**Kick-off memo: three-axis take-out robot for injection moulding presses**

Our customer rents out moulding equipment. Its robots go to a different plant every few months, are set up by people who have never seen them, run day and night, and get proper attention only between hires. The firm wants a mid-priced robot that lifts parts out of the open mould, turns them face down and sets them on a conveyor. Plan for 400 a year.

**Work**
- Payload is 5 kg including the gripper, centred up to 100 mm in front of the gripper's mounting face.
- The mounting face reaches from 400 to 1,000 mm in front of the press pad's middle. Its centre travels from 100 mm above pad level to 850 mm below it.
- Sideways travel is at least 1,400 mm.
- A 900 mm dive, pick and exit takes at most 3 s. The whole cycle, with 1,300 mm sideways and back, takes at most 7.5 s.

**Fit**
- The press pad is 450 x 250 mm, with four M16 bolts at 360 x 170 mm.
- Existing grippers use four M6 screws at 46 x 42 mm. They need suction, compressed air and a sensor signal.
- Roof cranes limit the height to 1,750 mm above the pad. Mass is at most 350 kg.
- Supplies are 220 V single phase, 1.9 kW, and air at 6 bar.
- The press interface is EUROMAP 67.

**Safety and surroundings**
- Stop circuits have two channels. An emergency stop must not drop the part.
- The robot works inside the press's fence, in warm air with oil mist and plastic dust.
- No outside plug may fit the wrong socket.
- Guides must last a three-month hire without hands-on lubrication.

We have general machining, sheet metal, welding and painting in house, and regular suppliers for castings, forgings, mouldings, extrusions, electronics and standard automation parts.

## Design

**What the cycle asks of each axis**

I split the cycle into moves: 1.2 s in, 0.3 s onto the part, 0.3 s back and 0.9 s up, which is 2.7 s in the mould. Traverse and flip, set-down, lift and return take 1.3, 0.7, 0.5 and 1.2 s. The total is 6.4 s, which leaves 1.1 s for suction and release, but only 0.3 s of it in the mould.

The hardest sideways move is 1,300 mm in 1.2 s. At a top speed of 1.5 m/s it needs 4.5 m/s². I estimate the moving mass at 100 kg with payload, so the force is 450 N. Crosswise, 120 mm in 0.3 s needs 5.3 m/s² on 46 kg, or 245 N.

**Getting 1,100 mm of dive under a crane**

A single arm must still be held by its upper guide when fully down. That guide's top is about 800 mm over the pad, so 950 mm of stroke puts the raised arm at 1,750 mm, with its cable loop still to come. That uses up the whole height limit.

I choose a telescopic arm. A middle stage moves 550 mm, and an endless belt round two wheels on it is clamped to the carriage at the rear and to the inner arm at the front. The inner arm therefore moves 1,100 mm. The raised robot is about 1,590 mm high, at the top of the arm's cable chain. The price is a second pair of guide blocks and some sway.

**One belt drive, used three times**

Air cylinders would be cheaper, but they can't be set to a new mould from a keypad. A ball screw with 20 mm lead would have to turn at 4,500 rpm for 1.5 m/s, and a slender screw 2 m long whirls well below that. Timing belts suit the speed and tolerate dust.

The traverse and crosswise motors ride on their carriages and pull themselves along standing open belts. The vertical motor stays on the arm carriage and draws the stage's belt up and down. Two idlers wrap each belt round its pulley. A motor at the beam's end would need a loop twice as long, with more stretch. On the traverse, the riding motor and reducer cost about 5 kg of moving mass.

All three drives use a 30-tooth pulley of 5 mm pitch (23.9 mm radius) and a 5:1 planetary reducer.

- **Traverse and vertical:** 750 W motors give 2.4 N m x 5 x 0.97 / 0.02387 m = 488 N rated, and three times that at peak.
- **Crosswise:** a 400 W motor gives 258 N rated and 774 N peak.

A pretension of half the peak pull puts 1,464 N on the larger reducer's shaft, whose bearings take 2,400 N.

The vertical drive carries the 13 kg stage once and the 11 kg of arm and payload twice, which is 343 N, or some 365 N with the chain. Lifting out in 0.9 s needs about 490 N. A spring brake of 3.2 N m on the motor faces 365 N x 0.0239 m / 5 = 1.7 N m.

**A beam that carries a long cantilever**

The arm works up to 1,140 mm in front of the beam's middle, so twist matters more than strength. I use a steel tube, 220 x 110 x 8 mm and 2,200 mm long. At the far end of travel the carriage's middle stands 410 mm past the pedestal's flange. About 600 N m then twists the tube, without its cut-outs, by 0.00013 rad, or 0.15 mm at the tool. Aluminium of that section would give three times as much.

Four long size 20 blocks run on rails 156 mm apart. The overhang lifts the two rear blocks with about 1.7 kN each and presses on the front two with 2.2 kN, against a rating of 21.2 kN.

The pedestal is a welded column with one deep gusset under the long side. Its foot and flange are faced after welding. The tube arrives straight to 1 mm, so 3 mm deep rail seats and a 2 mm land underneath clean up fully. Ten M12 screws pull the beam down through nut bars inside it.

**The crosswise beam and its root**

This beam gets its own extrusion: 400 lengths of 1.44 m at about 10.5 kg/m make 6 t a year, which carries a die. The section includes the belt's deck and two hollow cells. With 450 N at 982 mm from its seat, it droops 450 x 982³ / (3 x 70,000 x 6.4 million mm⁴) = 0.3 mm, without counting the steel rails.

A ribbed angle ties the beam's side to the carriage. Milling it from a 90 x 176 x 120 mm block would turn most of the block into chips, and 400 a year is thin for a die-casting tool. I have it sand cast in A356 with 1.5° of draft, then milled on sole and back. A round dowel places it, and a diamond pin squares it without fighting the scatter in hole distance.

**Turning the part over**

Only two positions are needed. A servo wrist would add a fourth drive, and mass on the inner arm counts four times in the vertical drive's inertia. A 40 mm air cylinder on a lever of 19 to 27 mm does the job, with screws as end stops.

At 6 bar it holds the tool upright with 754 N x 19 mm = 14.3 N m. The payload's centre lies 122 mm from the pivot and asks 6 N m at rest, or 12 N m when lifted at 1 g. The planned lift is 0.45 g at the tool, which needs 8.7 N m.

**Processes at 400 a year**

- **Covers, hood and cabinet:** 2 mm sheet, laser-cut, bent and powder coated. Press tools would not pay. Clinch nuts supply the threads that the sheet is too thin for.
- **Carriage plates, belt clamps and most wrist pieces:** milled from 6061 in few set-ups, with edge holes drilled in jigs.
- **Middle stage and inner arm:** their own extrusions. The arm is hollow, so air tubes and the tool's cable run inside it. Its 9 mm back wall takes the screws.
- **Bought:** rails, blocks, belts, motors, reducers, chains, cylinder, valves and electrics.

**Cables, stops and strangers on site**

Three drag chains follow the three axes. The cabinet hangs behind the gusset and travels with the robot, so only the pendant and the outside leads are separate between hires. Mains, pendant and press use an IEC 60309 inlet, an M23 socket and a 50-pole rectangular connector, and none accepts another's plug.

Four loose air and vacuum tubes at the wrist could be joined in 23 wrong ways. They share one port plate, which two M4 screws hold against the fitting block over four O-rings. Its key pin stands 5 mm off the line of the ports, so a plate turned round misses the threads by 10 mm. Union nuts keep the tubes in the plate, which stays with the gripper between hires.

Stop contacts run on two channels straight to safety relays, without the controller. The axes brake first, and the contactors drop 0.3 s later. The valves of wrist, gripper and ejectors are detented, so the grip stays on.

Slow-down switches trip 90 mm before the traverse limit and 74 mm before the others. Peak braking of the traverse takes 1.5² / (2 x 14.6) = 77 mm.

A central lubricator feeds the four traverse blocks and two of the crosswise ones. The other six have grease nipples.

**Building and servicing it**

The beam goes on the painted pedestal, then the rails. The traverse carriage is built on the bench and slid on from the end. The arm carriage slides over the crosswise beam's tip, and the stage and arm come in from above. Wrist, hood, cabinet, chains and covers follow. A window through the beam lets the traverse reducer's screws and the idlers out from below.

**Check against the brief**

- **Payload 5 kg at 100 mm:** holding is met at 6 bar; the flip is to be tested. The payload gives up 5 kg x 9.81 x 0.12 m = 6 J as it turns down and the cylinder's cushions take 1.7 J, so the flow controls must keep the flip slow. At 5 bar, where the pressure switch stops the cycle, the wrist holds 11.9 N m. That covers the planned lift but not 1 g, so the controller must limit acceleration.
- **Reach:** met, 340 to 1,140 mm forward (asked: 400 to 1,000), and from about 140 mm above the pad to 950 mm below it (100 and 850).
- **Sideways travel:** met, 1,600 mm where 1,400 mm will do.
- **Cycle times:** 2.7 s and 6.4 s planned, to be tested with real suction times.
- **Press pad and gripper:** met; the foot is 400 x 220 mm on a pad of 450 x 250 mm, with its holes at 360 x 170 mm, and the wrist has the four M6 threads, two vacuum lines, two compressed-air lines and a signal socket.
- **Height:** met, 1,590 mm under a limit of 1,750 mm.
- **Mass:** 310 kg by estimate, against 350 kg. Whether the safety parts still missing, listed below, fit into the other 40 kg has to be worked out.
- **Supply:** to be tested. The motor ratings alone add up to 1,900 W, though the cycle never uses all three fully for long. The draw must be summed move by move, with up to 120 W for the 24 V side.
- **EUROMAP 67 and two-channel stops:** provided; validation to be tested.
- **Part held in an emergency stop:** to be tested. The circuit keeps air and suction on, but the cups must also hold while the tool brakes from 3 m/s in about 0.1 s. In a mains failure, ejectors held open by 24 V would drop the part, so theirs are detented valves like the gripper's, which leave the suction on while the air lasts.
- **Plugs:** met. The cabinet's three sockets take only their own plugs, and the wrist's port plate can be screwed on only one way round. Each existing gripper needs a port plate of its own, whose 70 g with fittings count in the 5 kg.
- **Three months without lubrication by hand, in oil mist and dust:** to be tested, above all on the six greased blocks. At 7.5 s a cycle, day and night, the vertical ones run 1.4 m x 1.04 million = 1,450 km in 90 days, and makers often ask for grease every 100 km. Unless ours allows that distance, oil lines must reach all six.
- **Warm air in the cabinet:** not shown. A fan cools it through a filter mat; the drives' heat has to be reckoned for the plants' warmest air, which the customer must name.
- **Price:** not costed. The parts list needs pricing at 400 a year.

These weak spots stay open:

- The tool sways by an estimated 2 mm at rated crosswise force. If the customer's moulds leave less room, the arm must be stiffened.
- Rails run open, with only the blocks' wipers against dust. They need bellows or cover strips unless the wipers prove to last a hire.
- At the far end of travel the cable chain stands about 0.35 m past the beam. The customer has yet to confirm that its fences leave space for it.

Three more are missed needs that could hurt someone, and must change before release:

- The brake holds through the belt, so a broken belt drops the arm. Stage and inner arm each need a holding device that doesn't depend on a belt. Its force, place and supply have to be worked out, and the vertical drive's sums must then carry the added mass.
- The buffers won't absorb a full-speed crash, which is 112 J on the traverse. Shock absorbers sized for each axis's full-speed energy and its motor's push must replace them, and may cost some spare travel.
- There are no lifting eyes, so slings must go round the beam. The robot needs lifting points around its centre of mass, which has to be worked out, and transport locks that keep its carriages where that centre is reckoned.

The model doesn't have any of these changes yet: it still lacks the holding devices, shock absorbers, lifting points and transport locks.

design.py (build123d, millimetres) builds the pieces and their assembly, and ends with product, the parts list, where each made piece names the folder of its shop programs. Its other words: bodies: what moves as one, the first standing still; joins: how the copies of a body hold; joints: a tree, each at 0 in the pose drawn; stops: copies that meet at the end of a range; loops: pins that close a linkage; couples: gears, screws, belts and cables; cables: drawn only; order: each copy with the way it comes from, and how far; show: about six seconds of the product at work; stands: false if it is held, hung or bolted down; mounted: what a wall, door or bench holds; edge: stands at a table's edge; carries: the load of its use; yearly: how many are made in a year; spec: the ratings, loads, sizes and flows of such a product; drives: what moves each axis; tools: tool points with their payload; tolerances: datums, sizes and fits that matter, by piece. Part 1 of 5:

FILE: design.py
"""Three-axis servo take-out robot for injection moulding presses, with a telescopic arm and a flip wrist."""
import math
from collections import defaultdict, namedtuple
from contextlib import contextmanager

from build123d import *

# ======================================================================== sizes
# A pair is a span (from, to) in the product's frame: x along the traverse beam, y to the rear, z up.

TRAVERSE_RANGE = (-300, 1300)
CROSS_RANGE = (-160, 640)
STAGE_RANGE = (0, 550)  # the tool goes twice as far
FLIP_RANGE = (0, 90)
OVERRUN = 3  # the limits trip so far past each range; the buffers come after them

SHEET = 2  # hood, cabinet, covers and trays
CAP_SHEET = 1.5
Clinch = namedtuple("Clinch", "hole body high")
CLINCH = {3: Clinch(4.2, 6.3, 1.5), 4: Clinch(5.4, 7.9, 2), 5: Clinch(6.4, 8.7, 2)}  # self-clinching nuts, for the threads in covers and cabinet
GROMMET_HOLE, OIL_HOLE, GLAND_HOLE, PANEL_HOLE = 12, 8, 12.5, 22.5  # for 12 x 8 and 8 x 5 grommets, an M12 gland and 22 mm panel parts
Window = namedtuple("Window", "w h radius lining")
ROOF_WINDOW, HOOD_WINDOW = Window(44, 80, 10, None), Window(62, 32, 4, 2)  # for a closed entry plate and an oblong grommet

# Pedestal
FOOT_X, FOOT_Z = (240, 640), (0, 15)
FOOT_HOLES = (360, 170)  # M16 bolts into the press's adapter plate
COLUMN_X, COLUMN_Y, COLUMN_R = (278, 608), (-80, 80), 16
COLUMN_WALL, COLUMN_WINDOW = 6, 34  # the window in foot and flange lies so far inside the column's faces
FACE_STOCK, FACING_Y, FACING_X = 1, 60, {"Foot": (310, 576), "Top flange": (310, 828, 1308)}  # both are screwed down and faced after welding
FLANGE_X, FLANGE_Z = (172, 1490), (347, 362)
FLANGE_BOLT_X, FLANGE_BOLT_Y, FLANGE_WASHER = (228, *range(708, 1429, 240)), 87, 2
NUT_BAR_X, NUT_BAR_W, NUT_BAR_T = (208, 1448), 22, 12  # inside the beam
GUSSET_Y, GUSSET_TIP = (-10, 10), 1476

# Traverse beam
BEAM_X, BEAM_Y, BEAM_Z, BEAM_R = (0, 2200), (-110, 110), (360, 470), 12
BEAM_WALL = 8
SEAT_W, SEAT_DEPTH = 24, 3  # the tube is bought straightened to 1 mm, so the seats and the flange's land clean up
SOLE_X = (FLANGE_X[0] - 2, FLANGE_X[1] + 2)  # the milled land that lies on the flange
SERVICE_X, SERVICE_Y = (1850, 1900), (-24, 56)  # a window through both walls, over which the reducer's screws and the idlers come out
BEAM_CLAMPS = [(x, y, BEAM_Z[1]) for x in (150, 1520, 2060) for y in (-52, 52)]  # the tube is shimmed as it lies and screwed to the mill's table here
CAP_W, CAP_LAP = 18, 16
TRAVERSE_RAIL_X, TRAVERSE_RAIL_Y = (80, 2120), 78
TRAY_X, TRAY_Y, TRAY_Z = (1540, 2174), (136, 232), (306, 324)
HANGER_X, HANGER_W, HANGER_T = (1620, 2080), 24, 6

# Profile rail, size 20
RAIL_W, RAIL_H, RAIL_WAIST, RAIL_PITCH, RAIL_SINK = 20, 17.5, 14.6, 60, 8.5
BLOCK_H, BLOCK_W, BLOCK_GAP, BLOCK_ACROSS = 30, 44, 4.6, 32
Block = namedtuple("Block", "name length steel along")
BLOCK, LONG_BLOCK = Block("Ball block", 77.5, 50.5, 36), Block("Long ball block", 92.2, 65.2, 50)
RAIL_STOP_L, OIL_PORT_Z = 16, 23.5
BUFFERS = {"Buffer": 15, "Long buffer": 30}
DOG_L, DOG_H, DOG_TAIL, DOG_FOOT, DOG_SETTING = 105, 11, 36, 4, 5
DOG_W, DOG_SCREWS = 16, (DOG_L + 12, DOG_L + 24)
OUTSIDE_FROM, ARM_UP_TO = 700, 20  # the travel from which the arm is clear of the press, and up to which it counts as raised
ZONE_CAM_L, ZONE_CAM_H = TRAVERSE_RANGE[1] - OUTSIDE_FROM + 30, 10
SENSOR_L, SENSOR_GAP = 45, 2  # M12 x 1 proximity switches

# Belt drives, HTD 5M
BELT_PITCH, BELT_W, BELT_BACK, BELT_LAND, BELT_TOOTH = 5, 25, 1.1, 0.55, 2
BELT_MID = 14  # from the face that carries pulley and idlers
PULLEY_TEETH, PULLEY_OD, PULLEY_FLANGE, PULLEY_HUB = 30, 46.6, 51, 14
PULLEY_R = PULLEY_TEETH * BELT_PITCH / math.tau
HUB_D, KEY_Z = 38, (-14, 11)
IDLER_D, IDLER_BORE, IDLER_Z = 40, 24, (1, 27.5)
IDLER_R = IDLER_D / 2 + BELT_BACK - 0.15  # to the pitch line of the taut belt, whose back gives a little
BEARING_ID, BEARING_OD, BEARING_W = 12, 28, 8  # 6001
BEARING_SEAT = BEARING_OD - 0.02  # N7, as the outer rings turn
AXLE_COLLAR, AXLE_SPIGOT, AXLE_FOOT, AXLE_FOOT_D, WASHER_T = 5, 3, 3.5, 22, 3
WHEEL_TEETH, WHEEL_OD, WHEEL_FLANGE, WHEEL_MID = 26, 40.2, 45, 15  # the doubling belt's wheels
AXLE_D, AXLE_COLLAR_D, AXLE_SPIGOT_D, AXLE_BORE = BEARING_ID - 0.02, 16, BEARING_ID - 0.1, 8.5
SHOE_HEAD, SHOE_T, CLAMP_T, DRAW_GAP = 12.5, 8, 8, 10
SHOE_JAW = (-SHOE_HEAD - 8 * BELT_PITCH, -SHOE_HEAD)
SHOE_W, SHOE_BOLTS, SHOE_ROOM, SHOE_RELIEF = 39, (20, 30.5), 30, 7  # four bolts stand beside the belt, and no cord is cut
DRIVE_T, RATIO, EFFICIENCY = 20, 5, 0.97
Frame = namedtuple("Frame", "size pilot circle screw waist length spigot shaft motor_screw output")
Output = namedtuple("Output", "d journal key sunk groove pulley key_name")  # DIN 6885: the key's side, and its depth in shaft and hub
OUTPUT_20, OUTPUT_16 = Output(20, 25, 6, 3.5, 2.8, "Pulley", "Key"), Output(16, 20, 5, 3, 2.3, "Cross pulley", "Cross key")
CLAMP_SCREW_AT, CLAMP_HUB_L = (14, 5), 14  # in the reducer's slit hub
FRAME_80, FRAME_60 = Frame(80, 60, 90, 6, 31, 95, 70, 19, 5, OUTPUT_20), Frame(60, 52, 70, 5, 41, 103, 50, 14, 4, OUTPUT_16)
REDUCER_CASE, MOTOR_FLANGE, STATOR_L, BRAKE_L, ENCODER_L = 52, 8, {80: 98, 60: 86}, 34, 24
Wrap = namedtuple("Wrap", "name reach idlers")  # pulley to the belt's line; the idlers' places along it
SHORT_WRAP, LONG_WRAP = Wrap("Belt bight", 24.45, (-46, 46)), Wrap("Long belt bight", 91, (-123, -41))

# Traverse carriage and hood
PLATE_X, PLATE_Y, PLATE_Z = (405, 795), (-110, 142), (497, 521)
TRAVERSE_BLOCK_X = (446, 754)
LANE_W, CROSS_BOLT_Y = 108, (-62, -36, 68, 94)
TRAVERSE_BELT_X, TRAVERSE_BELT_Y, TRAVERSE_PULLEY_X = (40, 2160), -8, 700
ANCHOR_W, ANCHOR_H, ANCHOR_WALL, ANCHOR_REACH, ANCHOR_LEGS = 72, 47, 12, 28, 58
STRIKER_L, STRIKER_W, STRIKER_H = 24, 38, 23  # the buffers' blocks under the plate
HOOD_Y, HOOD_TOP, HOOD_R, HOOD_WALL_TOP, LID_SKIRT = (-118, 255), 842, 48, 790, 769
HOOD_TAB_Y, HOOD_TAB_H = (PLATE_Y[1] + 0.5, 152, 188), 15  # the end walls reach down behind the traverse plate
LID_SCREW_X, LID_SCREW_Y = (478, 632, 786), (-60, 52, 164)
VENT_Y, VENT_Z = (86, 202), 761
SWITCH_Y, SWITCH_Z = (-45, 8), 756
BEACON_AT = (637, 60, HOOD_TOP + SHEET)
SPOUT_X, SPOUT_Y, SPOUT_Z = (795, 899), (140, 228), (565, 625)
OIL_HOLE_Z = (670, 553)  # in the left and the right end
WINDOW_AT, WINDOW_SHIFT = (441.5, 547), 22  # the leads' window stands right of the crosswise chain
ROOT_L, ROOT_W, ROOT_H, ROOT_T, ROOT_RIB_Y = 90, 176, 120, 16, 40
DOWEL_L, DOWELS_APART, DIAMOND_LAND, DIAMOND_WAIST = 20, 28, 1.6, 6  # a round dowel places the root bracket and a diamond pin squares it
DOWEL_POSITION = 0.015  # of their holes, which are reamed in one set-up in each piece
DISTRIBUTOR_PORTS, SHELF_PORTS = (-13.5, -4.5, 4.5, 13.5), (6, 13)
VALVES_X, VALVES_Y, VALVES_H = (520, 680), (170, 245), 55
IO_BOARD, IO_BOARD_AT = (160, 100), (550, 700)
IO_PLUGS = {"tool": (-58, -38), "arm": (-32, -38), "valves": (0, -38), "interlock": (30, -38), "bus": (52, -38), "outside": (-58, 38), "traverse 2": (-38, 38), "traverse 1": (-18, 38),
            "vacuum 1": (6, 38), "vacuum 2": (26, 38), "beacon": (56, 38)}
BOARD_T, BOARD_EDGE, STANDOFF_L = 1.6, 5, 12

# Crosswise beam
CROSS_X, CROSS_Y, CROSS_Z = (481, 541), (-1330, 110), (527, 657)
CROSS_DECK, CROSS_LIP, DECK_RELIEF = 646, 14, 2.5  # the belt runs on a deck behind the rail flange
CROSS_VOID_X, CROSS_VOID_Z = (490, 529), ((538, 585), (591, 631))
CROSS_MID, CROSS_RAIL_Z, CROSS_RAIL_Y = 590, (543, 637), (-1278, -138)
CROSS_BELT_X, CROSS_BELT_Y = 497.5, (-1246, -121)
NOSE_Y, NOSE_R = (-1368, -1296), 26
NOSE_ROOM = 0.3  # on every side of the beam, for the welded cap's powder coat
SHOULDER_GAPS = ((CROSS_Y[0], NOSE_Y[1] + 1), (-92, CROSS_Y[1]))  # for the nose cap and the root bracket
POST_X, POST_T, POST_TOP, POST_REACH = (482, 505), 16, 716, 10
POST_FOOT, POST_HEEL, ROOT_REACH, ROOT_ARM_X = 8, 22, 50, (509, 525)
CROSS_TRAY_X, CROSS_TRAY_Y, CROSS_TRAY_Z, CROSS_TRAY_TAPER = 378, (-1290, -130), 522.5, (64, 90)

# Arm carriage
SADDLE_X, SADDLE_Y, SADDLE_Z = (571, 591), (-584, -324), (428, 698)
SADDLE_POST_Y, SADDLE_POST_Z = -412, (439, 812)
CROSS_BLOCK_Y, LIFT_BLOCK_Z = (-552, -352), (485, 765)
DECK_X, DECK_Y = (440, 571), (-476, -356)
SHELF_X, SHELF_Y, SHELF_Z = (425, 591), (-584, -450), (698, 713)
LIFT_BELT_Y, LIFT_PULLEY_Z, LIFT_LEAD_Y = -427, 472, -568
BACK_X, BACK_Y, BACK_Z = (571, 718), (-324, -312), (426, 695)
GUARD_Z, GUARD_SCREW_Z = (432, 716), (453, 569, 679)
JUNCTION_W, JUNCTION_Y, JUNCTION_NUT = 16, (-598, -568), 5
BOX_X, BOX_Y, BOX_Z, BOX_BEVEL = (356, 496), (-550, -452), (715, 880), 37
TERMINALS_X, TERMINALS_Y, TERMINALS_H = (408.5, 466), (-499, -477), 21
CHAIN_POST_Z, BOX_RETURN, BOX_HOLE, BOX_HOLE_AT = (755, 845), 80, 24, (399.5, 731)
CONDUIT_D, CONDUIT_ROOT, CONDUIT_BORE, CONDUIT_PITCH, CONDUIT_BEND = 18.5, 15.8, 14.6, 4, 56
CONDUIT_AT, CONDUIT_CLIP_L = Vector(470, -529, 730.5), 16
CONDUIT_WAY = ((505, CONDUIT_AT.Y, CONDUIT_AT.Z), (616, -556, 741), (616, -556, 650), (634, -563, 570), (634, LIFT_LEAD_Y, LIFT_PULLEY_Z), (455, LIFT_LEAD_Y, LIFT_PULLEY_Z))

# Telescopic arm
ARM_MID = 644
STAGE_X, STAGE_Y, STAGE_Z, STAGE_MID = (621, 667), (-415, -355), (418, 1398), -385
STAGE_WALL = 8
END_T = 15
COVER_X, COVER_Y = (675, 720), (-421, -353)
CARRIER_T, CARRIER_L, CARRIER_AXLE, CARRIER_SLOT, TAKE_UP = 12, 85, 39.5, 72, 6  # the endless belt passes between foot and flange
CARRIER_FOOT, CARRIER_SCREWS = 44, ((20, -10), (20, 10), (35, -10), (35, 10))
WHEEL_Z = (STAGE_Z[0] + CARRIER_AXLE, STAGE_Z[1] - TAKE_UP - CARRIER_AXLE)
LOOP_R, LOOP_MID = (WHEEL_OD / 2 + 0.3, WHEEL_OD / 2 + 2), STAGE_MID + 0.3  # the run that carries the arm lies taut on the wheels
TIE_X, TIE_SCREW_X, TIE_H, ARM_TIE_Z, BACK_TIE_Z = (669, 716), (677.5, 709), 54, 1176, 540
SLIDE_Y, SLIDE_Z, SLIDE_BLOCK_Z = (-457, -445), (890, 1322), (1100, 1284)
SLIDE_SCREW_Z, ARM_BOLT_SEAT = (905, 1030), 4.5  # the arm is screwed on from behind, and bolted down over the lower block from inside
ARM_X, ARM_Y, ARM_Z = (624, 664), (-519, -457), (347, 1116)
ARM_WALL, ARM_BACK, ARM_PORT_Z = 3, 9, (360, 448)
CREST_Z = (1081, 1323)
CREST_ROOM = 0.8  # between its right leg and the arm, for the bends and the powder coat

# Wrist
COLLAR_X, COLLAR_Y, COLLAR_Z = (606, 682), (-524, -430), (327, 347)
CYLINDER_Y, CYLINDER_BORE, CYLINDER_W, CYLINDER_L, CYLINDER_HOLES = -459, 40, 54.5, 92, 38  # ISO 21287, 40 x 40
CYLINDER_STROKE, ROD_IN, ROD_SPARE = 40, 7, 1  # each flip runs 4 mm into an end cushion before it meets its stop screws
CYLINDER_CAP, PISTON_T, GROOVES_APART = 18, 12, 24
CYLINDER_PORT_Z, PORT_D, PORT_PITCH = (243, 313), 9.73, 0.907  # G1/8
FORK_W, FORK_GAP, FORK_SLOT_TOP = 55, 28, 58
PIVOT = (ARM_MID, -478, 144)
PIVOT_D, BUSH_D, BUSH_L, PIN_D, CRANK, CRANK_PIN_L, LINK_L, LINK_W = 12, 14, 8, 8, 19, 26, 44, 10
FORK_FRONT, FORK_BACK, FORK_HEAD, SIDE_PLAY = -12, 22, 46, 0.2  # the cheeks end short of the fillets on the tool plate's lugs
UPRIGHT_STOP_Z, LEVEL_STOP_Z, STOP_L, JAM_L = 26.5, 15.5, 20, 10  # M8 stop screws in both cheeks, each with a jam screw behind it
SHIELD_Z, SHIELD_BACK, TOOL_SOCKET = (202, 298), -468, (14, 18, 40)
TOOL_W, TOOL_T, TOOL_FACE, TOOL_Z, TOOL_HEEL, TOOL_HOLES = 60, 8, -22, (-35, 30), 26, 42
FITTINGS_X, FITTINGS_Y, FITTINGS_Z, FITTINGS_NECK = (672, 694), (-470, -436), (224, 307), 10
FITTING_Y, FITTING_Z = -455, (297, 277, 257, 237)
PORT_PLATE_T, PORT_KEY, PORT_SEAL = 10, 5, (5.2, 8, 1.2)  # the key pin stands so far off the ports' line; the O-rings' bore, outside and squeezed height
TUBE_TIES, TUBE_TIE_T = ((29, (690, -442.5, 366.5), (1, 1, -2)), (16.5, (709.5, -418, 310), (-1, 1, -8))), 2.5  # round the air tubes: loop, place, axis

# Cabinet
CABINET_X, CABINET_Y, CABINET_Z = (648, 1408), (128, 438), (40, 305)
DOOR_RETURN, SHELL_FLANGE = 18, 24
SEAL_W, SEAL_T, SEAL_ROOM = 10, 3, 2  # the shut door squeezes its foam by a third
STRAP_X, STRAP_W, STRAP_T, STRAP_WASHER = (660, 1388), 28, 12, 2  # the washers lift the cabinet clear of the bends
GRILLE_X, GRILLE_Y, GRILLE_Z = (950, 1368), 88, (44, 301)
PANEL_X, PANEL_Y, PANEL_Z, DEVICE_Z = (672, 1375), 148, (56, 270), 160
DIN_X, DIN_W, DIN_H, DIN_T, DIN_BARB = (729, 983), 35, 7.5, 1, 0.6  # top-hat rail TS 35 of EN 60715
FAN_Y, FAN_Z, LOUVRE_W = 275, 212, 166
REGULATOR_AT = (1438, 162, 128)
OUTLET_X = 1320
RELAY_BOARD, RELAY_BOARD_AT = (120, 150), (1305, DEVICE_Z)
RELAY_PLUGS = {"press": (12, 62), "interlock": (-38, 62), "controller": (18, -62), "supply": (-13, -62), "safe": (-26, -62), "fan": (-40, -62)}
RESISTOR_LEAD, PUMP_LEAD = (1177.5, 250), (200, 285)
EARTH_STUDS = {"mains": Vector(680, PANEL_Y, 72), "beam": Vector(1292, PANEL_Y, 252), "door": Vector(1322, PANEL_Y, 72)}
BEAM_EARTH, DOOR_EARTH = Vector(EARTH_STUDS["beam"].X, BEAM_Y[1], 390), Vector(1360, CABINET_Y[1], 65)
Device = namedtuple("Device", "places w h d clips")  # clipped on the rail, or screwed to the mounting panel by its own ears
DEVICES = {"Mains filter": Device((702,), 50, 85, 45, False), "Earth block": Device((742,), 18, 60, 45, True), "Breaker": Device((770,), 36, 85, 70, True),
           "Contactor": Device((813, 860), 45, 80, 85, True), "Safety relay": Device((897,), 22.5, 100, 115, True), "Guard relay": Device((922,), 22.5, 100, 115, True),
           "Power supply": Device((958,), 40, 125, 113, True), "Motion controller": Device((1018,), 60, 160, 130, False),
           "Servo drive": Device((1083, 1146, 1209), 55, 160, 170, False)}
Socket = namedtuple("Socket", "at flange opening holes screw")  # in the left wall; no plug fits another's socket
MAINS_INLET = Socket((300, 95), (62, 62), 42, (47, 47), 4)  # IEC 60309, 2P + E, 16 A
PENDANT_SOCKET = Socket((300, 165), (40, 40), 24, (30, 30), 3)  # M23, 19 poles
PRESS_SOCKET = Socket((340, 240), (102, 56), (74, 48), (92, 42), 4)  # EUROMAP 67, 50 poles
SOCKET_FLANGE, SOCKET_DEPTH = 3, 16
STOP_BUTTON_AT, LOCK_AT, DOOR_RANGE = (800, 250), (700, 172), (0, 177)
HINGE_Y, HINGE_Z, KNUCKLE = CABINET_Y[1] - DOOR_RETURN - 3, (101, 283), 8

# Lubricator
CRADLE_X, CRADLE_Y, CRADLE_Z, CRADLE_T = (-22, 140), (-102, 85), (50, 360), 5
CRADLE_SCREWS, PUMP_SCREW_Y, PUMP_SCREW_Z = ((96, -62), (96, 50)), (-66, 68), 252
TANK_X, TANK_Y, TANK_Z = (-2, 114), (-88, 66), (80, 208)
GAUGE_AT, FILLER_AT = (84, -76, 290), (24, -72)

# Drag chains. start: the fixed end's pin; heading: the way that it leaves; inward: toward the bend's centre; end: the moving end's pin
Chain = namedtuple("Chain", "name pitch high wide turn links start heading inward end fixed moving free")
FRAME, CARRIAGE, SADDLE, STAGE, ARM = "frame", "traverse carriage", "arm carriage", "middle stage", "inner arm"
RIGHT, REAR, UP = Vector(1, 0, 0), Vector(0, 1, 0), Vector(0, 0, 1)
LEFT, FRONT, DOWN = -RIGHT, -REAR, -UP
TRAVERSE_CHAIN = Chain("Traverse chain", 30, 50, 80, 18, 45, Vector(1595, 184, 335.5), RIGHT, UP, Vector(905, 184, 594.5), FRAME, CARRIAGE, 6)
CROSS_CHAIN = Chain("Cross chain", 30, 38, 72, 18, 25, Vector(420, -835, 546), FRONT, UP, Vector(420, -620, 736.5), CARRIAGE, SADDLE, 5)
LIFT_CHAIN = Chain("Lift chain", 25, 35, 56, 15, 49, Vector(454, -488, 855), UP, RIGHT, Vector(ARM_MID + CREST_ROOM, -488, 1174), SADDLE, ARM, 12)
CHAINS = (TRAVERSE_CHAIN, CROSS_CHAIN, LIFT_CHAIN)
CHAIN_PLATE, CHAIN_BAR, CHAIN_PIN, CHAIN_SOLE = 3, 4, 6, 2.5
CHAIN_SWING = (-0.3, 30)  # the links' heels butt when straight, so the traverse chain carries itself for the 260 mm that it runs past its tray

# Metric screws: pitch, clearance hole, cap head, button head, hexagon key
Metric = namedtuple("Metric", "pitch clear cap button key")
METRIC = {3: Metric(0.5, 3.4, 5.5, 5.7, 2.5), 4: Metric(0.7, 4.5, 7, 7.6, 3), 5: Metric(0.8, 5.5, 8.5, 9.5, 4), 6: Metric(1, 6.6, 10, 10.5, 5),
          8: Metric(1.25, 9, 13, 14, 6), 10: Metric(1.5, 11, 16, 17.5, 8), 12: Metric(1.75, 13.5, 18, 21, 10)}
CAP, BUTTON, LOW = "Cap screw", "Button screw", "Low screw"
LOW_HEAD_D, LOW_HEAD_H = 8, 0.9  # M4; on the crest's left side, which passes the vertical pulley
CUT, KEEP = Mode.SUBTRACT, Mode.INTERSECT


# ======================================================================== sketches and features
def about(width, middle=0):
    return (middle - width / 2, middle + width / 2)


def mid(span):
    return (span[0] + span[1]) / 2


def size(span):
    return span[1] - span[0]


def inset(span, by):
    return (span[0] + by, span[1] - by)


def outline(*corners):
    """A sketch through corners (u, v) or (u, v, radius)."""
    points, ends = [Vector(*c[:2]) for c in corners], []
    for k, (corner, p) in enumerate(zip(corners, points)):
        radius = corner[2] if len(corner) > 2 else 0
        a, b = (points[k - 1] - p).normalized(), (points[(k + 1) % len(points)] - p).normalized()
        half = math.radians(a.get_angle(b)) / 2
        leg = radius / math.tan(half)
        ends.append((p + a * leg, p + (a + b).normalized() * (radius / math.sin(half) - radius), p + b * leg) if radius else (p,))
    edges = []
    for here, then in zip(ends, ends[1:] + ends[:1]):
        if len(here) == 3:
            edges.append(Edge.make_three_point_arc(*here))
        if (then[0] - here[-1]).length > 1e-6:
            edges.append(Edge.make_line(here[-1], then[0]))
    return Face(Wire(edges))


def oblong(u, v, radius=0):
    return outline((u[0], v[0], radius), (u[1], v[0], radius), (u[1], v[1], radius), (u[0], v[1], radius))


def disc(d, u=0, v=0):
    return Face(Wire.make_circle(d / 2, Plane((u, v, 0))))


def hexagon(flats, u=0, v=0):
    return outline(*[(u + a, v + b) for a, b in ring(flats / math.cos(math.pi / 6), 6, 0)])


def ring(d, count=4, first=45):
    return [(d / 2 * math.cos(a), d / 2 * math.sin(a)) for a in (math.radians(first + 360 * k / count) for k in range(count))]


def folded(path, t=SHEET, radius=None):
    """The section of a bent sheet. The metal lies to the left of the path; radius is the inner one."""
    radius, points = radius or t, [Vector(*p) for p in path]
    lefts = [UP.cross((b - a).normalized()) for a, b in zip(points, points[1:])]
    near, far = [], []
    for p, a, b in zip(points, lefts[:1] + lefts, lefts + lefts[-1:]):
        turn, q = a.cross(b).Z, p + (a + b) * (t / (1 + a.dot(b)))
        radii = (radius + t, radius) if turn > 1e-6 else (radius, radius + t) if turn < -1e-6 else (0, 0)
        near.append((p.X, p.Y, radii[0]))
        far.append((q.X, q.Y, radii[1]))
    return outline(*near, *far[::-1])


def prism(axis, span, *sketches, mode=Mode.ADD):
    """Extrudes sketches along an axis. They are drawn in (y, z) for x, (x, z) for y and (x, y) for z."""
    plane, way = {"x": (Plane.YZ, RIGHT), "y": (Plane.XZ, REAR), "z": (Plane.XY, UP)}[axis]
    extrude([Pos(way * min(span)) * (plane * s) for s in sketches], amount=abs(size(span)), dir=way, mode=mode)


def slab(x, y, z, mode=Mode.ADD):
    prism("z", z, oblong(x, y), mode=mode)


def turned(*corners, mode=Mode.ADD):
    """Revolves a half section (radius, z) about z."""
    revolve(Plane.XZ * outline(*corners), Axis.Z, mode=mode)


# A hole starts at a face. thread: its tapped length; sink: (diameter, depth) of a counterbore; fit: reamed or bored to H7, with a lead-in
Bore = namedtuple("Bore", "at way d depth through thread pitch sink fit", defaults=(True, 0, 0, None, False))
LEAD_IN = 0.5
PLACES, HOLES, STUDS, CORNER = defaultdict(list), defaultdict(list), defaultdict(list), defaultdict(Vector)


def bore_cutter(hole):
    r, end = hole.d / 2, hole.depth + 0.2 * hole.through
    mouth = [(r + LEAD_IN + 0.2, -0.2), (r, LEAD_IN)] if hole.fit else [(r, -0.2)]
    if hole.sink:
        mouth = [(hole.sink[0] / 2, -0.2), (hole.sink[0] / 2, hole.sink[1]), (r, hole.sink[1])]
    floor = [(r, end), (0, end)]
    if hole.thread and not hole.through:
        core = r - hole.pitch / 2
        floor = [(r, hole.thread), (core, hole.thread), (core, end), (0, end + core * math.tan(math.radians(20)))]
    return Plane(hole.at, z_dir=hole.way) * Solid.revolve(Plane.XZ * outline((0, -0.2), *mouth, *floor), 360, Axis.Z)


def drilled(built, name):
    """The last feature of a piece: the holes that its fastenings ask for. A piece laid out in the product's frame gets its origin at its own corner."""
    if HOLES[name]:
        built.part = built.part.cut(*[bore_cutter(h) for h in HOLES[name]])
    if PLACES[name] == [Location()]:
        CORNER[name] = Vector(*[round(v, 1) for v in built.part.bounding_box().min])
    with BuildPart() as piece:
        add(Pos(-CORNER[name]) * built.part)
    return piece.part


# ======================================================================== made pieces: pedestal and traverse beam
def column_window():
    return oblong(inset(COLUMN_X, COLUMN_WINDOW), inset(COLUMN_Y, COLUMN_WINDOW), 20)


def make_foot():
    with BuildPart() as foot:
        prism("z", FOOT_Z, oblong(FOOT_X, BEAM_Y, 10))
        prism("z", FOOT_Z, *[disc(18, x, y) for x in about(FOOT_HOLES[0], mid(FOOT_X)) for y in about(FOOT_HOLES[1])], mode=CUT)
        prism("z", FOOT_Z, column_window(), mode=CUT)
    return drilled(foot, "Foot")


def make_column():
    height = (FOOT_Z[1], FLANGE_Z[0])
    with BuildPart() as column:
        prism("z", height, oblong(COLUMN_X, COLUMN_Y, COLUMN_R))
        prism("z", height, oblong(inset(COLUMN_X, COLUMN_WALL), inset(COLUMN_Y, COLUMN_WALL), COLUMN_R - COLUMN_WALL), mode=CUT)
    return drilled(column, "Column")


def make_gusset():
    root, low, high = COLUMN_X[1], FOOT_Z[1], FLANGE_Z[0]
    with BuildPart() as gusset:
        prism("y", GUSSET_Y, outline((root, low), (FOOT_X[1], low), (FOOT_X[1] + 6, 135, 68), (GUSSET_TIP, 252, 52), (GUSSET_TIP, high), (root, high)))
    return drilled(gusset, "Gusset")


def make_heel_gusset():
    root, low, high = COLUMN_X[0], FOOT_Z[1], FLANGE_Z[0]
    with BuildPart() as gusset:
        prism("y", GUSSET_Y, outline((root, low), (root, high), (202, high), (FOOT_X[0], 205, 300), (FOOT_X[0], low)))
    return drilled(gusset, "Heel gusset")


def make_top_flange():
    with BuildPart() as flange:
        prism("z", FLANGE_Z, oblong(FLANGE_X, BEAM_Y, 10))
        prism("z", FLANGE_Z, column_window(), mode=CUT)
    return drilled(flange, "Top flange")


def make_nut_bar():
    with BuildPart() as bar:
        slab((0, size(NUT_BAR_X)), about(NUT_BAR_W), (0, NUT_BAR_T))
    return drilled(bar, "Nut bar")


def shoe_rooms(belt):
    """The spans in which a belt's two shoes move as it is drawn tight."""
    reach = 6 - SHOE_JAW[0]
    return (belt[0] - DRAW_GAP + 1, belt[0] + reach), (belt[1] - reach, belt[1] + DRAW_GAP - 1)


def make_traverse_beam():
    shoulder = TRAVERSE_RAIL_Y + RAIL_W / 2
    with BuildPart() as beam:
        prism("x", BEAM_X, oblong(BEAM_Y, BEAM_Z, BEAM_R))
        prism("x", BEAM_X, oblong(inset(BEAM_Y, BEAM_WALL), inset(BEAM_Z, BEAM_WALL), BEAM_R - BEAM_WALL), mode=CUT)
        for side in (-1, 1):  # seats for size 20 rails, each with a shoulder outside
            slab(BEAM_X, (side * (shoulder - SEAT_W), side * shoulder), (BEAM_Z[1] - SEAT_DEPTH, BEAM_Z[1]), CUT)
        prism("z", (BEAM_Z[1] - SEAT_DEPTH, BEAM_Z[1]), *[oblong(x, about(SHOE_ROOM, TRAVERSE_BELT_Y + 2), 8.5) for x in shoe_rooms(TRAVERSE_BELT_X)], mode=CUT)
        slab(SOLE_X, BEAM_Y, (BEAM_Z[0], FLANGE_Z[1]), CUT)
        prism("z", BEAM_Z, oblong(SERVICE_X, SERVICE_Y, 10), mode=CUT)
    return drilled(beam, "Traverse beam")


def make_cap_band():
    y, top, low = BEAM_Y[1] + CAP_SHEET + 0.3, CAP_SHEET, -size(BEAM_Z) - CAP_SHEET - 0.6
    with BuildPart() as band:  # its seam lies underneath
        prism("x", (-CAP_LAP, CAP_W - CAP_LAP), folded([(0.2, low), (y, low), (y, top), (-y, top), (-y, low), (-0.2, low)], CAP_SHEET, BEAM_R))
    return drilled(band, "Cap band")


def make_cap_plate():
    with BuildPart() as plate:
        prism("x", (0, CAP_SHEET), oblong(inset(BEAM_Y, -0.25), (-size(BEAM_Z) - 0.55, -0.05), BEAM_R))
    return drilled(plate, "Cap plate")


def make_rail_stop():
    with BuildPart() as stop:
        prism("z", (0, 16), oblong(about(RAIL_STOP_L), about(RAIL_W), 2))
    return drilled(stop, "Rail stop")


def make_switch_dog():
    with BuildPart() as dog:  # the switch trips at x = 0, which the slot sets
        prism("z", (0, DOG_H), oblong((0, DOG_L + DOG_TAIL), about(DOG_W), 2))
        slab((DOG_L, DOG_L + DOG_TAIL), about(DOG_W), (DOG_FOOT, DOG_H), CUT)
        prism("z", (0, DOG_FOOT), oblong(inset(DOG_SCREWS, -DOG_SETTING - 2), about(4.5), 2.25), mode=CUT)
    return drilled(dog, "Switch dog")


def make_zone_cam():
    with BuildPart() as cam:  # lies under its switch while the arm is outside the press
        slab((0, ZONE_CAM_L), about(DOG_W), (0, ZONE_CAM_H))
    return drilled(cam, "Zone cam")


def make_buffer_block():
    with BuildPart() as block:
        prism("z", (0, STRIKER_H), oblong((-STRIKER_L, 0), about(STRIKER_W), 2))
    return drilled(block, "Buffer block")


def make_belt_anchor():
    with BuildPart() as anchor:
        prism("z", (0, ANCHOR_H), oblong((-ANCHOR_REACH, DRAW_GAP + ANCHOR_WALL), about(ANCHOR_W), 2))
        prism("z", (0, 38), oblong((-2 * ANCHOR_REACH, DRAW_GAP), about(44), 8.5), mode=CUT)  # the belt's shoe lies in here
        prism("y", about(ANCHOR_W), oblong((-16, DRAW_GAP + 1), (4, 33), 5.5), mode=CUT)  # windows for the spanner
    return drilled(anchor, "Belt anchor")


def make_belt_shoe():
    back, front, head = BELT_BACK + SHOE_T, -BELT_LAND - CLAMP_T, 1 - SHOE_HEAD
    with BuildPart() as shoe:  # its head takes the draw screw on the belt's own line
        prism("z", about(SHOE_W), outline((0, front), (0, back), (SHOE_JAW[0], back), (SHOE_JAW[0], BELT_BACK), (head, BELT_BACK), (head, front)))
    return drilled(shoe, "Belt shoe")


def tooth_places(span):
    count = int(size(span) // BELT_PITCH)
    return [mid(span) + BELT_PITCH * (k - (count - 1) / 2) for k in range(count)]


def make_belt_clamp():
    with BuildPart() as clamp:
        slab(inset(SHOE_JAW, -0.6), (-BELT_LAND - CLAMP_T, -BELT_LAND), about(SHOE_W))
        prism("z", about(SHOE_W), *[oblong(about(3.4, x), (-BELT_LAND - BELT_TOOTH - 0.1, 0)) for x in tooth_places(SHOE_JAW)], mode=CUT)
    return drilled(clamp, "Belt clamp")


def make_chain_tray():
    (near, far), (low, high) = TRAY_Y, TRAY_Z
    with BuildPart() as tray:
        prism("x", TRAY_X, folded([(near, high), (near, low), (far, low), (far, high)]))
        prism("y", TRAY_Y, outline((TRAY_X[1] - 66, high), (TRAY_X[1], high), (TRAY_X[1], high - 7)), mode=CUT)
    return drilled(tray, "Chain tray")


def make_tray_hanger():
    drop, knee = TRAY_Z[0] - BEAM_Z[0], TRAY_Y[0] - 4
    with BuildPart() as hanger:
        prism("x", about(HANGER_W), folded([(TRAY_Y[1], drop), (knee, drop), (knee, 0), (20, 0)], HANGER_T))
    return drilled(hanger, "Tray hanger")


def make_lubricator_cradle():
    (left, right), (low, high) = CRADLE_X, CRADLE_Z
    with BuildPart() as cradle:
        prism("y", CRADLE_Y, folded([(left, low + 34), (left, low), (right, low), (right, high), (right - 57, high)], CRADLE_T))
    return drilled(cradle, "Lubricator cradle")


# ======================================================================== made pieces: cabinet
def make_cabinet_strap():
    low = CABINET_Z[0] - STRAP_WASHER - STRAP_T - BEAM_Z[0]
    with BuildPart() as strap:
        prism("x", about(STRAP_W), folded([(0, 92), (0, low), (300, low)], STRAP_T))
    return drilled(strap, "Cabinet strap")


def make_cabinet_shell():
    (left, right), (near, far) = CABINET_X, CABINET_Y
    with BuildPart() as shell:
        prism("z", CABINET_Z, folded([(left + SHELL_FLANGE, far - SEAL_ROOM), (left, far - SEAL_ROOM), (left, near), (right, near), (right, far - DOOR_RETURN)]))
        prism("x", (right - SHEET, right), disc(114, FAN_Y, FAN_Z), mode=CUT)
        prism("x", (left, left + SHEET), *[disc(s.opening, *s.at) for s in (MAINS_INLET, PENDANT_SOCKET)], oblong(*map(about, PRESS_SOCKET.opening, PRESS_SOCKET.at), 3), mode=CUT)
        prism("y", (near, near + SHEET), disc(GROMMET_HOLE, *RESISTOR_LEAD), mode=CUT)
        prism("x", (left, left + SHEET), disc(GLAND_HOLE, *PUMP_LEAD), mode=CUT)
    return drilled(shell, "Cabinet shell")


def cabinet_plan():
    (left, right), near, far, flange = inset(CABINET_X, SHEET), CABINET_Y[0] + SHEET, CABINET_Y[1] - SEAL_ROOM, CABINET_X[0] + SHELL_FLANGE + 0.3
    return outline((left, near, 2.5), (right, near, 2.5), (right, far, 2.5), (flange, far), (flange, far - SHEET), (left, far - SHEET, 2.5))


def make_cabinet_floor():
    with BuildPart() as floor:
        prism("z", (CABINET_Z[0], CABINET_Z[0] + SHEET), cabinet_plan())
        prism("z", CABINET_Z, *[oblong(about(6, x), (250, 370), 3) for x in range(720, 900, 15)], mode=CUT)  # the fan's air leaves here
    return drilled(floor, "Cabinet floor")


def lead_window(window, u=0, v=0, more=0):
    return oblong(about(window.w + 2 * more, u), about(window.h + 2 * more, v), window.radius + more)


def make_cabinet_roof():
    with BuildPart() as roof:
        prism("z", (CABINET_Z[1] - SHEET, CABINET_Z[1]), cabinet_plan())
        prism("z", CABINET_Z, lead_window(ROOF_WINDOW, OUTLET_X, TRAVERSE_CHAIN.start.Y), mode=CUT)
    return drilled(roof, "Cabinet roof")


def make_cabinet_door():
    (left, right), far = CABINET_X, CABINET_Y[1] + SHEET
    with BuildPart() as door:
        prism("z", CABINET_Z, folded([(right, far - DOOR_RETURN - 1), (right, far), (left, far)]))
        prism("y", (far - SHEET, far), disc(PANEL_HOLE, *STOP_BUTTON_AT), disc(PANEL_HOLE, *LOCK_AT), mode=CUT)
    return drilled(door, "Cabinet door")


def make_resistor_cover():
    wall, (low, high) = CABINET_Y[0] - SHEET, GRILLE_Z
    with BuildPart() as cover:
        prism("x", GRILLE_X, folded([(wall, high), (wall, high - 15), (GRILLE_Y, high - 30), (GRILLE_Y, low + 30), (wall, low + 15), (wall, low)]))
        prism("y", (GRILLE_Y, GRILLE_Y + SHEET), *[Pos(mid(GRILLE_X), mid(GRILLE_Z)) * spot * oblong(about(31), about(3.5)) for spot in GridLocations(70, 7.5, 6, 24).local_locations], mode=CUT)
    return drilled(cover, "Resistor cover")


def make_mounting_panel():
    wall, (low, high) = CABINET_Y[0] + SHEET, PANEL_Z
    with BuildPart() as panel:
        prism("x", PANEL_X, folded([(wall, low), (PANEL_Y, low), (PANEL_Y, high), (wall, high)]))
        prism("y", (PANEL_Y - SHEET, PANEL_Y), disc(GROMMET_HOLE, *RESISTOR_LEAD), mode=CUT)
    return drilled(panel, "Mounting panel")


def make_relay_board():
    with BuildPart() as board:
        prism("z", (0, BOARD_T), oblong(*map(about, RELAY_BOARD)))
    return drilled(board, "Relay board")


# ======================================================================== made pieces: traverse carriage and hood
def make_traverse_plate():
    with BuildPart() as plate:
        prism("z", PLATE_Z, oblong(PLATE_X, PLATE_Y, 4))
        slab(PLATE_X, about(LANE_W), (PLATE_Z[0], PLATE_Z[1] - DRIVE_T), CUT)  # the belt's lane
        prism("z", (PLATE_Z[0], PLATE_Z[1] - DRIVE_T + SHOE_RELIEF), *[oblong(about(28, x), about(23, TRAVERSE_BELT_Y), 5.5) for x in PLATE_X], mode=CUT)  # clears the shoes
    return drilled(plate, "Traverse plate")


def root_casting(stock=0):
    """The ribbed angle as cast, with stock on its sole and its back. It is drawn downward out of the sand."""
    low, lean = -stock, math.tan(math.radians(1.5))
    with BuildPart() as casting:
        back = [(-stock, ROOT_H), (-stock - ROOT_H * lean, low)] if stock else [(0, ROOT_H), (0, 0)]
        prism("y", about(ROOT_W + 2), outline((ROOT_L - low * lean, low), (ROOT_L - ROOT_T * lean, ROOT_T, 3), (ROOT_T, ROOT_T, 6),
                                              (ROOT_T - (ROOT_H - ROOT_T) * lean, ROOT_H, 3), *back))
        for y in (-ROOT_RIB_Y, ROOT_RIB_Y):
            with BuildPart():
                prism("y", about(20, y), outline((8, 8), (ROOT_L - 4, 8), (ROOT_L - 6, ROOT_T - 1), (8, ROOT_H - 6)))
                prism("x", (0, ROOT_L), outline((y - 7, 0), (y + 7, 0), (y + 7 - ROOT_H * lean, ROOT_H), (y - 7 + ROOT_H * lean, ROOT_H)), mode=KEEP)
        roots = [e for e in casting.edges() if 3 < abs(abs(e.center().Y) - ROOT_RIB_Y) < 8 and e.is_interior]
        fillet(roots, 3)
        prism("x", (-20, ROOT_L + 20), outline(*[(side * (ROOT_W / 2 - z * lean), z) for side, z in ((-1, low), (1, low), (1, ROOT_H), (-1, ROOT_H))]), mode=KEEP)
    return casting


def make_root_bracket():
    return drilled(root_casting(), "Root bracket")


def make_beam_shim():
    with BuildPart() as shim:  # levels the crosswise beam
        prism("z", (PLATE_Z[1], CROSS_Z[0]), oblong(CROSS_X, (PLATE_Y[0], CROSS_Y[1]), 3))
    return drilled(shim, "Beam shim")


def make_idler():
    r, seat, (low, high) = IDLER_D / 2, BEARING_SEAT / 2, IDLER_Z
    with BuildPart() as idler:  # seats two 6001 bearings
        turned((IDLER_BORE / 2, low), (r - LEAD_IN, low), (r, low + LEAD_IN), (r, high - LEAD_IN), (r - LEAD_IN, high),
               (seat + LEAD_IN, high), (seat, high - LEAD_IN), (seat, AXLE_COLLAR), (IDLER_BORE / 2, AXLE_COLLAR))
    return drilled(idler, "Idler")


def make_idler_axle():
    r, collar, foot, spigot, hollow = (d / 2 for d in (AXLE_D, AXLE_COLLAR_D, AXLE_FOOT_D, AXLE_SPIGOT_D, AXLE_BORE))
    low, top = LEAD_IN - AXLE_SPIGOT, AXLE_COLLAR + 2 * BEARING_W - 0.3  # short of the rings, so that the screw's washer clamps them
    with BuildPart() as axle:
        turned((hollow, low), (spigot - 0.3, low), (spigot, low + 0.3), (spigot, 0), (foot, 0), (foot, AXLE_FOOT), (collar, AXLE_FOOT), (collar, AXLE_COLLAR),
               (r, AXLE_COLLAR), (r, top - LEAD_IN), (r - LEAD_IN, top), (hollow, top))
    return drilled(axle, "Idler axle")


def hood_end(outer, way):
    """An end wall with a tab under the lid; way is +1 if the hood lies toward +x."""
    (near, far), tab, wall = HOOD_Y, (HOOD_Y[0] + HOOD_R + 2, HOOD_Y[1] - HOOD_R - 2), (outer, outer + way * SHEET)
    heel = zip((HOOD_TAB_Y[0], *HOOD_TAB_Y), (PLATE_Z[1] - drop for drop in (0, HOOD_TAB_H, HOOD_TAB_H, 0)))
    prism("x", wall, outline((near, PLATE_Z[1]), *heel, (far, PLATE_Z[1]), (far, HOOD_TOP, HOOD_R), (near, HOOD_TOP, HOOD_R)))
    slab(wall, inset(tab, -SHEET), (HOOD_TOP - 5, HOOD_TOP), CUT)
    prism("y", tab, folded([(outer + way * 20, HOOD_TOP), (outer, HOOD_TOP), (outer, HOOD_TOP - 10)][::way]))
    prism("x", wall, *[disc(OIL_HOLE, y, OIL_HOLE_Z[way < 0]) for y in about(2 * TRAVERSE_RAIL_Y)], mode=CUT)


def make_hood_right_end():
    wall = (PLATE_X[1] - SHEET, PLATE_X[1])
    fan = [(12 + 8 * row, math.radians(90 * sector + (k - row / 2) * 66 / (row + 1.5))) for sector in range(4) for row in range(5) for k in range(row + 1)]
    with BuildPart() as end:
        hood_end(PLATE_X[1], -1)
        prism("x", wall, *[disc(4, y + r * math.cos(a), VENT_Z + r * math.sin(a)) for y in VENT_Y for r, a in fan], mode=CUT)
        prism("x", wall, *[oblong(about(34.6, y), about(34.6, SWITCH_Z), 1) for y in SWITCH_Y], mode=CUT)
        prism("x", wall, oblong(inset(SPOUT_Y, 8), (SPOUT_Z[0] + 10, SPOUT_Z[1] - 10), 6), mode=CUT)
    return drilled(end, "Hood right end")


def make_hood_left_end():
    with BuildPart() as end:
        hood_end(PLATE_X[0], 1)
    return drilled(end, "Hood left end")


def make_hood_front():
    near, low = HOOD_Y[0], PLATE_Z[1]
    with BuildPart() as front:
        prism("x", inset(PLATE_X, SHEET), folded([(near, HOOD_WALL_TOP), (near, low), (near + 26, low)]))
        prism("y", (near, near + 30), oblong(inset(CROSS_X, -4), (low - 10, CROSS_Z[1] + 3), 3), mode=CUT)  # the crosswise beam comes out here
        prism("y", (near, near + SHEET), oblong((CROSS_X[0] - 4, ROOT_ARM_X[1] + 4), (low + 10, SADDLE_Z[1] + 4), 3), mode=CUT)  # and its root post
        prism("y", (near, near + SHEET), lead_window(HOOD_WINDOW, *WINDOW_AT), mode=CUT)  # leads
    return drilled(front, "Hood front")


def make_hood_back():
    far, low = HOOD_Y[1], PLATE_Z[1]
    with BuildPart() as back:  # with the floor behind the traverse plate
        prism("x", inset(PLATE_X, SHEET), folded([(CROSS_Y[1] + 6, low), (far, low), (far, HOOD_WALL_TOP)]))
    return drilled(back, "Hood back")


def make_hood_lid():
    (near, far), top = inset(HOOD_Y, -SHEET), HOOD_TOP + SHEET
    with BuildPart() as lid:
        prism("x", PLATE_X, folded([(far, LID_SKIRT), (far, top), (near, top), (near, LID_SKIRT)], SHEET, HOOD_R - 0.5))
        prism("z", (HOOD_TOP, top), disc(GROMMET_HOLE, *BEACON_AT[:2]), mode=CUT)
    return drilled(lid, "Hood lid")


def make_hood_spout():
    (near, far), (low, high) = SPOUT_Y, SPOUT_Z
    with BuildPart() as spout:
        prism("x", SPOUT_X, folded([(near, high), (near, low), (far, low), (far, high)]))
        prism("y", SPOUT_Y, outline((mid(SPOUT_X), high), (SPOUT_X[1], high), (SPOUT_X[1], mid(SPOUT_Z))), mode=CUT)
    return drilled(spout, "Hood spout")


def make_io_board():
    with BuildPart() as board:
        prism("z", (0, BOARD_T), oblong(*map(about, IO_BOARD)))
    return drilled(board, "IO board")


# ======================================================================== made pieces: crosswise beam
def cross_section(stock=0):
    """The extrusion, with stock on the two seats for size 20 rails."""
    (left, right), (low, high) = CROSS_X, CROSS_Z
    seat, rib, (a, b) = right + stock, right + 2, inset(CROSS_RAIL_Z, RAIL_W / 2)
    shape = outline((left, low, 2), (seat, low), (seat, a), (rib, a), (rib, a + 6), (right, a + 8), (right, b - 8), (rib, b - 6), (rib, b), (seat, b),
                    (seat, high), (right - CROSS_LIP, high, 2), (right - CROSS_LIP, CROSS_DECK, 1), (left, CROSS_DECK, 2))
    return shape.cut(*[oblong(CROSS_VOID_X, z, 1) for z in CROSS_VOID_Z]).face()

def make_cross_beam():
    with BuildPart() as beam:
        prism("y", CROSS_Y, cross_section())
        for y in SHOULDER_GAPS:
            slab((CROSS_X[1], CROSS_X[1] + 3), y, CROSS_Z, CUT)
        prism("z", (CROSS_DECK - DECK_RELIEF, CROSS_DECK), *[oblong((CROSS_X[0] - 10, CROSS_BELT_X + 10.5), y, 5.5) for y in shoe_rooms(CROSS_BELT_Y)], mode=CUT)
    return drilled(beam, "Cross beam")


def make_nose_wrap():
    low, high = inset(CROSS_Z, -CAP_SHEET - NOSE_ROOM)
    with BuildPart() as wrap:
        prism("x", inset(CROSS_X, -NOSE_ROOM), folded([(NOSE_Y[1], high), (NOSE_Y[0], high), (NOSE_Y[0], low), (NOSE_Y[1], low)], CAP_SHEET, NOSE_R - CAP_SHEET))
    return drilled(wrap, "Nose wrap")


def make_nose_cheek():
    half = size(CROSS_Z) / 2 + CAP_SHEET + NOSE_ROOM
    with BuildPart() as cheek:
        prism("x", (0, CAP_SHEET), outline((0, -half, NOSE_R), (size(NOSE_Y), -half), (size(NOSE_Y), half), (0, half, NOSE_R)))
    return drilled(cheek, "Nose cheek")


def post_on_foot(across, face, way, *corners):
    """The foot reaches away from the belt, which would tip the post over its face. corners: from that face over the top."""
    back, heel, instep = face + way * POST_T, face + way * (POST_T + POST_HEEL), CROSS_DECK + POST_FOOT
    prism("x", across, outline((face, CROSS_DECK), *corners, (back, instep, 5.2), (heel, instep), (heel, CROSS_DECK)))
    slab((POST_X[0], CROSS_X[1] - CROSS_LIP - 2), sorted((face, heel)), (CROSS_DECK, instep))


def make_stop_post():
    face = CROSS_BELT_Y[0] - DRAW_GAP
    back, nose = face - POST_T, face + POST_REACH
    with BuildPart() as post:
        post_on_foot(POST_X, face, -1, (face, POST_TOP - 22, 7), (nose, POST_TOP - 22, 2), (nose, POST_TOP, 2), (back + 4, POST_TOP, 14), (back, CROSS_DECK + 34))
    return drilled(post, "Stop post")


def make_root_post():
    face, top = CROSS_BELT_Y[1] + DRAW_GAP, SADDLE_Z[1]
    with BuildPart() as post:
        post_on_foot((POST_X[0], ROOT_ARM_X[1]), face, 1, (face, top), (face + POST_T, top, 6))
        prism("x", ROOT_ARM_X, outline((face, top - DRIVE_T - 7), (face, top - DRIVE_T, 7), (face - ROOT_REACH, top - DRIVE_T, 2), (face - ROOT_REACH, top, 2),
                                       (face + 1, top), (face + 1, top - DRIVE_T - 7)))  # the buffer's arm passes beside the shoe
    return drilled(post, "Root post")


def make_cross_tray():
    with BuildPart() as tray:
        prism("y", CROSS_TRAY_Y, folded([(CROSS_TRAY_X, CROSS_TRAY_Z + 18), (CROSS_TRAY_X, CROSS_TRAY_Z), (CROSS_X[0], CROSS_TRAY_Z), (CROSS_X[0], CROSS_TRAY_Z + 42)]))
        (across, along), tip = CROSS_TRAY_TAPER, CROSS_TRAY_Y[0]
        prism("z", about(50, CROSS_TRAY_Z), outline((CROSS_TRAY_X, tip), (CROSS_TRAY_X + across, tip), (CROSS_TRAY_X + 8, tip + along), (CROSS_TRAY_X, tip + along)), mode=CUT)
    return drilled(tray, "Cross tray")


# ======================================================================== made pieces: arm carriage
def make_saddle_plate():
    (near, far), (low, high) = SADDLE_Y, SADDLE_Z
    with BuildPart() as plate:
        prism("x", SADDLE_X, outline((near, low, 3), (SADDLE_POST_Y - 10, low), (SADDLE_POST_Y + 7, SADDLE_POST_Z[0], 12), (far, SADDLE_POST_Z[0], 3), (far, SADDLE_POST_Z[1], 3),
                                     (SADDLE_POST_Y, SADDLE_POST_Z[1], 3), (SADDLE_POST_Y, high, 12), (near, high, 3)))
        prism("x", (SADDLE_X[1] - SHOE_RELIEF, SADDLE_X[1]), oblong(about(SHOE_ROOM, LIFT_BELT_Y - 2), (low - 20, STAGE_Z[0] + DRAW_GAP - SHOE_JAW[0] + 16), 5.5), mode=CUT)  # for the lift belt's shoe
    return drilled(plate, "Saddle plate")


def make_drive_deck():
    with BuildPart() as deck:
        (left, right), (near, far) = DECK_X, DECK_Y
        prism("z", (SADDLE_Z[1] - DRIVE_T, SADDLE_Z[1]),
              outline((left, near + 26, 6), (left + 26, near, 6), (right, near, 3), (right, far, 3), (left + 26, far, 6), (left, far - 26, 6)))
    return drilled(deck, "Drive deck")


def make_shelf():
    with BuildPart() as shelf:
        prism("z", SHELF_Z, oblong(SHELF_X, SHELF_Y, 3))
    return drilled(shelf, "Shelf")


def make_back_plate():
    with BuildPart() as plate:
        prism("y", BACK_Y, oblong(BACK_X, BACK_Z, 3))
    return drilled(plate, "Back plate")


def make_pulley_guard():
    near = SADDLE_Y[0] - SHEET
    with BuildPart() as guard:
        prism("z", GUARD_Z, folded([(SADDLE_X[0], near), (625, near), (653, near + 14), (653, ARM_Y[0] - 7)]))
    return drilled(guard, "Pulley guard")


def make_box_walls():
    (left, right), (near, far), top = BOX_X, BOX_Y, BOX_Z[1] - SHEET
    bevel, tab = BOX_BEVEL + 1.5, (left + BOX_BEVEL + 1.5, right - 46)
    with BuildPart() as walls:
        prism("z", (BOX_Z[0], top), folded([(left + SHEET, near), (right, near), (right, far), (right - BOX_RETURN, far)]))
        prism("y", BOX_Y, outline((left, top - bevel), (left + bevel, top), (left, top)), mode=CUT)
        slab((left, tab[1] + SHEET), (near, near + SHEET), (top - 5, top), CUT)
        prism("x", tab, folded([(near + 22, top), (near, top), (near, top - 10)]))
        prism("y", (near, near + SHEET), oblong(about(74, CROSS_CHAIN.end.X), (BOX_Z[0] - 10, BOX_Z[0] + 38), 4), mode=CUT)
        prism("x", (right - SHEET, right), oblong((near + 10, near + 43), (BOX_Z[0] - 20, BOX_Z[0] + 39), 14), mode=CUT)
    return drilled(walls, "Box walls")


def make_box_back():
    left, right, top, bevel = BOX_X[0] + SHEET + 0.5, BOX_X[1] - BOX_RETURN, BOX_Z[1] - SHEET, BOX_BEVEL
    with BuildPart() as back:  # the rest of the rear wall, which the brake cannot fold in one with the others
        prism("y", (BOX_Y[1] - SHEET, BOX_Y[1]), outline((left, BOX_Z[0]), (right, BOX_Z[0]), (right, top), (left + bevel, top), (left, top - bevel)))
        prism("y", BOX_Y, disc(BOX_HOLE, *BOX_HOLE_AT), mode=CUT)
    return drilled(back, "Box back")


def make_box_floor():
    left = BOX_X[0] + SHEET
    with BuildPart() as floor:
        prism("y", inset(BOX_Y, 3), folded([(left, BOX_Z[0] + 24), (left, SHELF_Z[1]), (BOX_X[1], SHELF_Z[1])]))
        slab((left + 6, BOX_X[1]), BOX_Y, (SHELF_Z[1], BOX_Z[0]))
    return drilled(floor, "Box floor")


def make_box_lid():
    (left, right), (low, top) = BOX_X, BOX_Z
    with BuildPart() as lid:
        prism("y", BOX_Y, folded([(right, top), (left + BOX_BEVEL, top), (left, top - BOX_BEVEL), (left, low)]))
        prism("z", (top - SHEET, top), oblong(about(50, LIFT_CHAIN.start.X), (LIFT_CHAIN.start.Y - 34, BOX_Y[1] + 10), 3), mode=CUT)
    return drilled(lid, "Box lid")


def make_box_spout():
    (left, right), low, root = about(80, CROSS_CHAIN.end.X), SHELF_Z[1], BOX_Y[0]
    with BuildPart() as spout:
        prism("y", (root - 70, root), folded([(left, low + 45), (left, low), (right, low), (right, low + 45)]))
        prism("x", (left, right), outline((root - 70, low + 14), (root - 22, low + 45), (root - 70, low + 45)), mode=CUT)
    return drilled(spout, "Box spout")


def make_chain_post():
    with BuildPart() as post:
        prism("x", (LIFT_CHAIN.start.X + LIFT_CHAIN.high / 2 + CHAIN_SOLE, BOX_X[1] - SHEET), oblong(inset(BOX_Y, 10), CHAIN_POST_Z, 3))
    return drilled(post, "Chain post")


# ======================================================================== made pieces: telescopic arm
def stage_section():
    (a, b), (c, d), cut = inset(STAGE_X, STAGE_WALL), inset(STAGE_Y, STAGE_WALL), 6  # the corners are filled for the end plates' screws
    return oblong(STAGE_X, STAGE_Y, 2).cut(outline((a + cut, c), (b - cut, c), (b, c + cut), (b, d - cut), (b - cut, d), (a + cut, d), (a, d - cut), (a, c + cut))).face()


def make_middle_stage():
    with BuildPart() as stage:
        prism("z", STAGE_Z, stage_section())
    return drilled(stage, "Middle stage")


def make_stage_end_plate():
    right, near = COVER_X[1] - SHEET - ARM_MID, COVER_Y[0] + SHEET - STAGE_MID
    with BuildPart() as plate:  # one ear carries a buffer, the other the belt's draw screw
        prism("z", (0, END_T), outline((right, near, 3), (right, 30, 3), (-74, 30, 3), (-74, 0, 3), (-50, 0, 9), (-50, -55, 3), (20, -55, 3), (20, near, 9)))
    return drilled(plate, "Stage end plate")


def make_wheel_carrier():
    with BuildPart() as carrier:
        prism("y", about(38), outline((0, 0), (CARRIER_FOOT, 0), (CARRIER_FOOT, CARRIER_T), (CARRIER_T, CARRIER_T), (CARRIER_T, CARRIER_L), (0, CARRIER_L)))
        prism("x", (0, CARRIER_T), *[oblong(about(5.5, y), about(5.5 + 2 * TAKE_UP, CARRIER_SLOT), 2.75) for y in about(20)], mode=CUT)
    return drilled(carrier, "Wheel carrier")


def make_stage_cover():
    with BuildPart() as cover:
        prism("z", inset(STAGE_Z, -END_T), folded([(COVER_X[0], COVER_Y[0]), (COVER_X[1], COVER_Y[0]), (COVER_X[1], COVER_Y[1])]))
    return drilled(cover, "Stage cover")
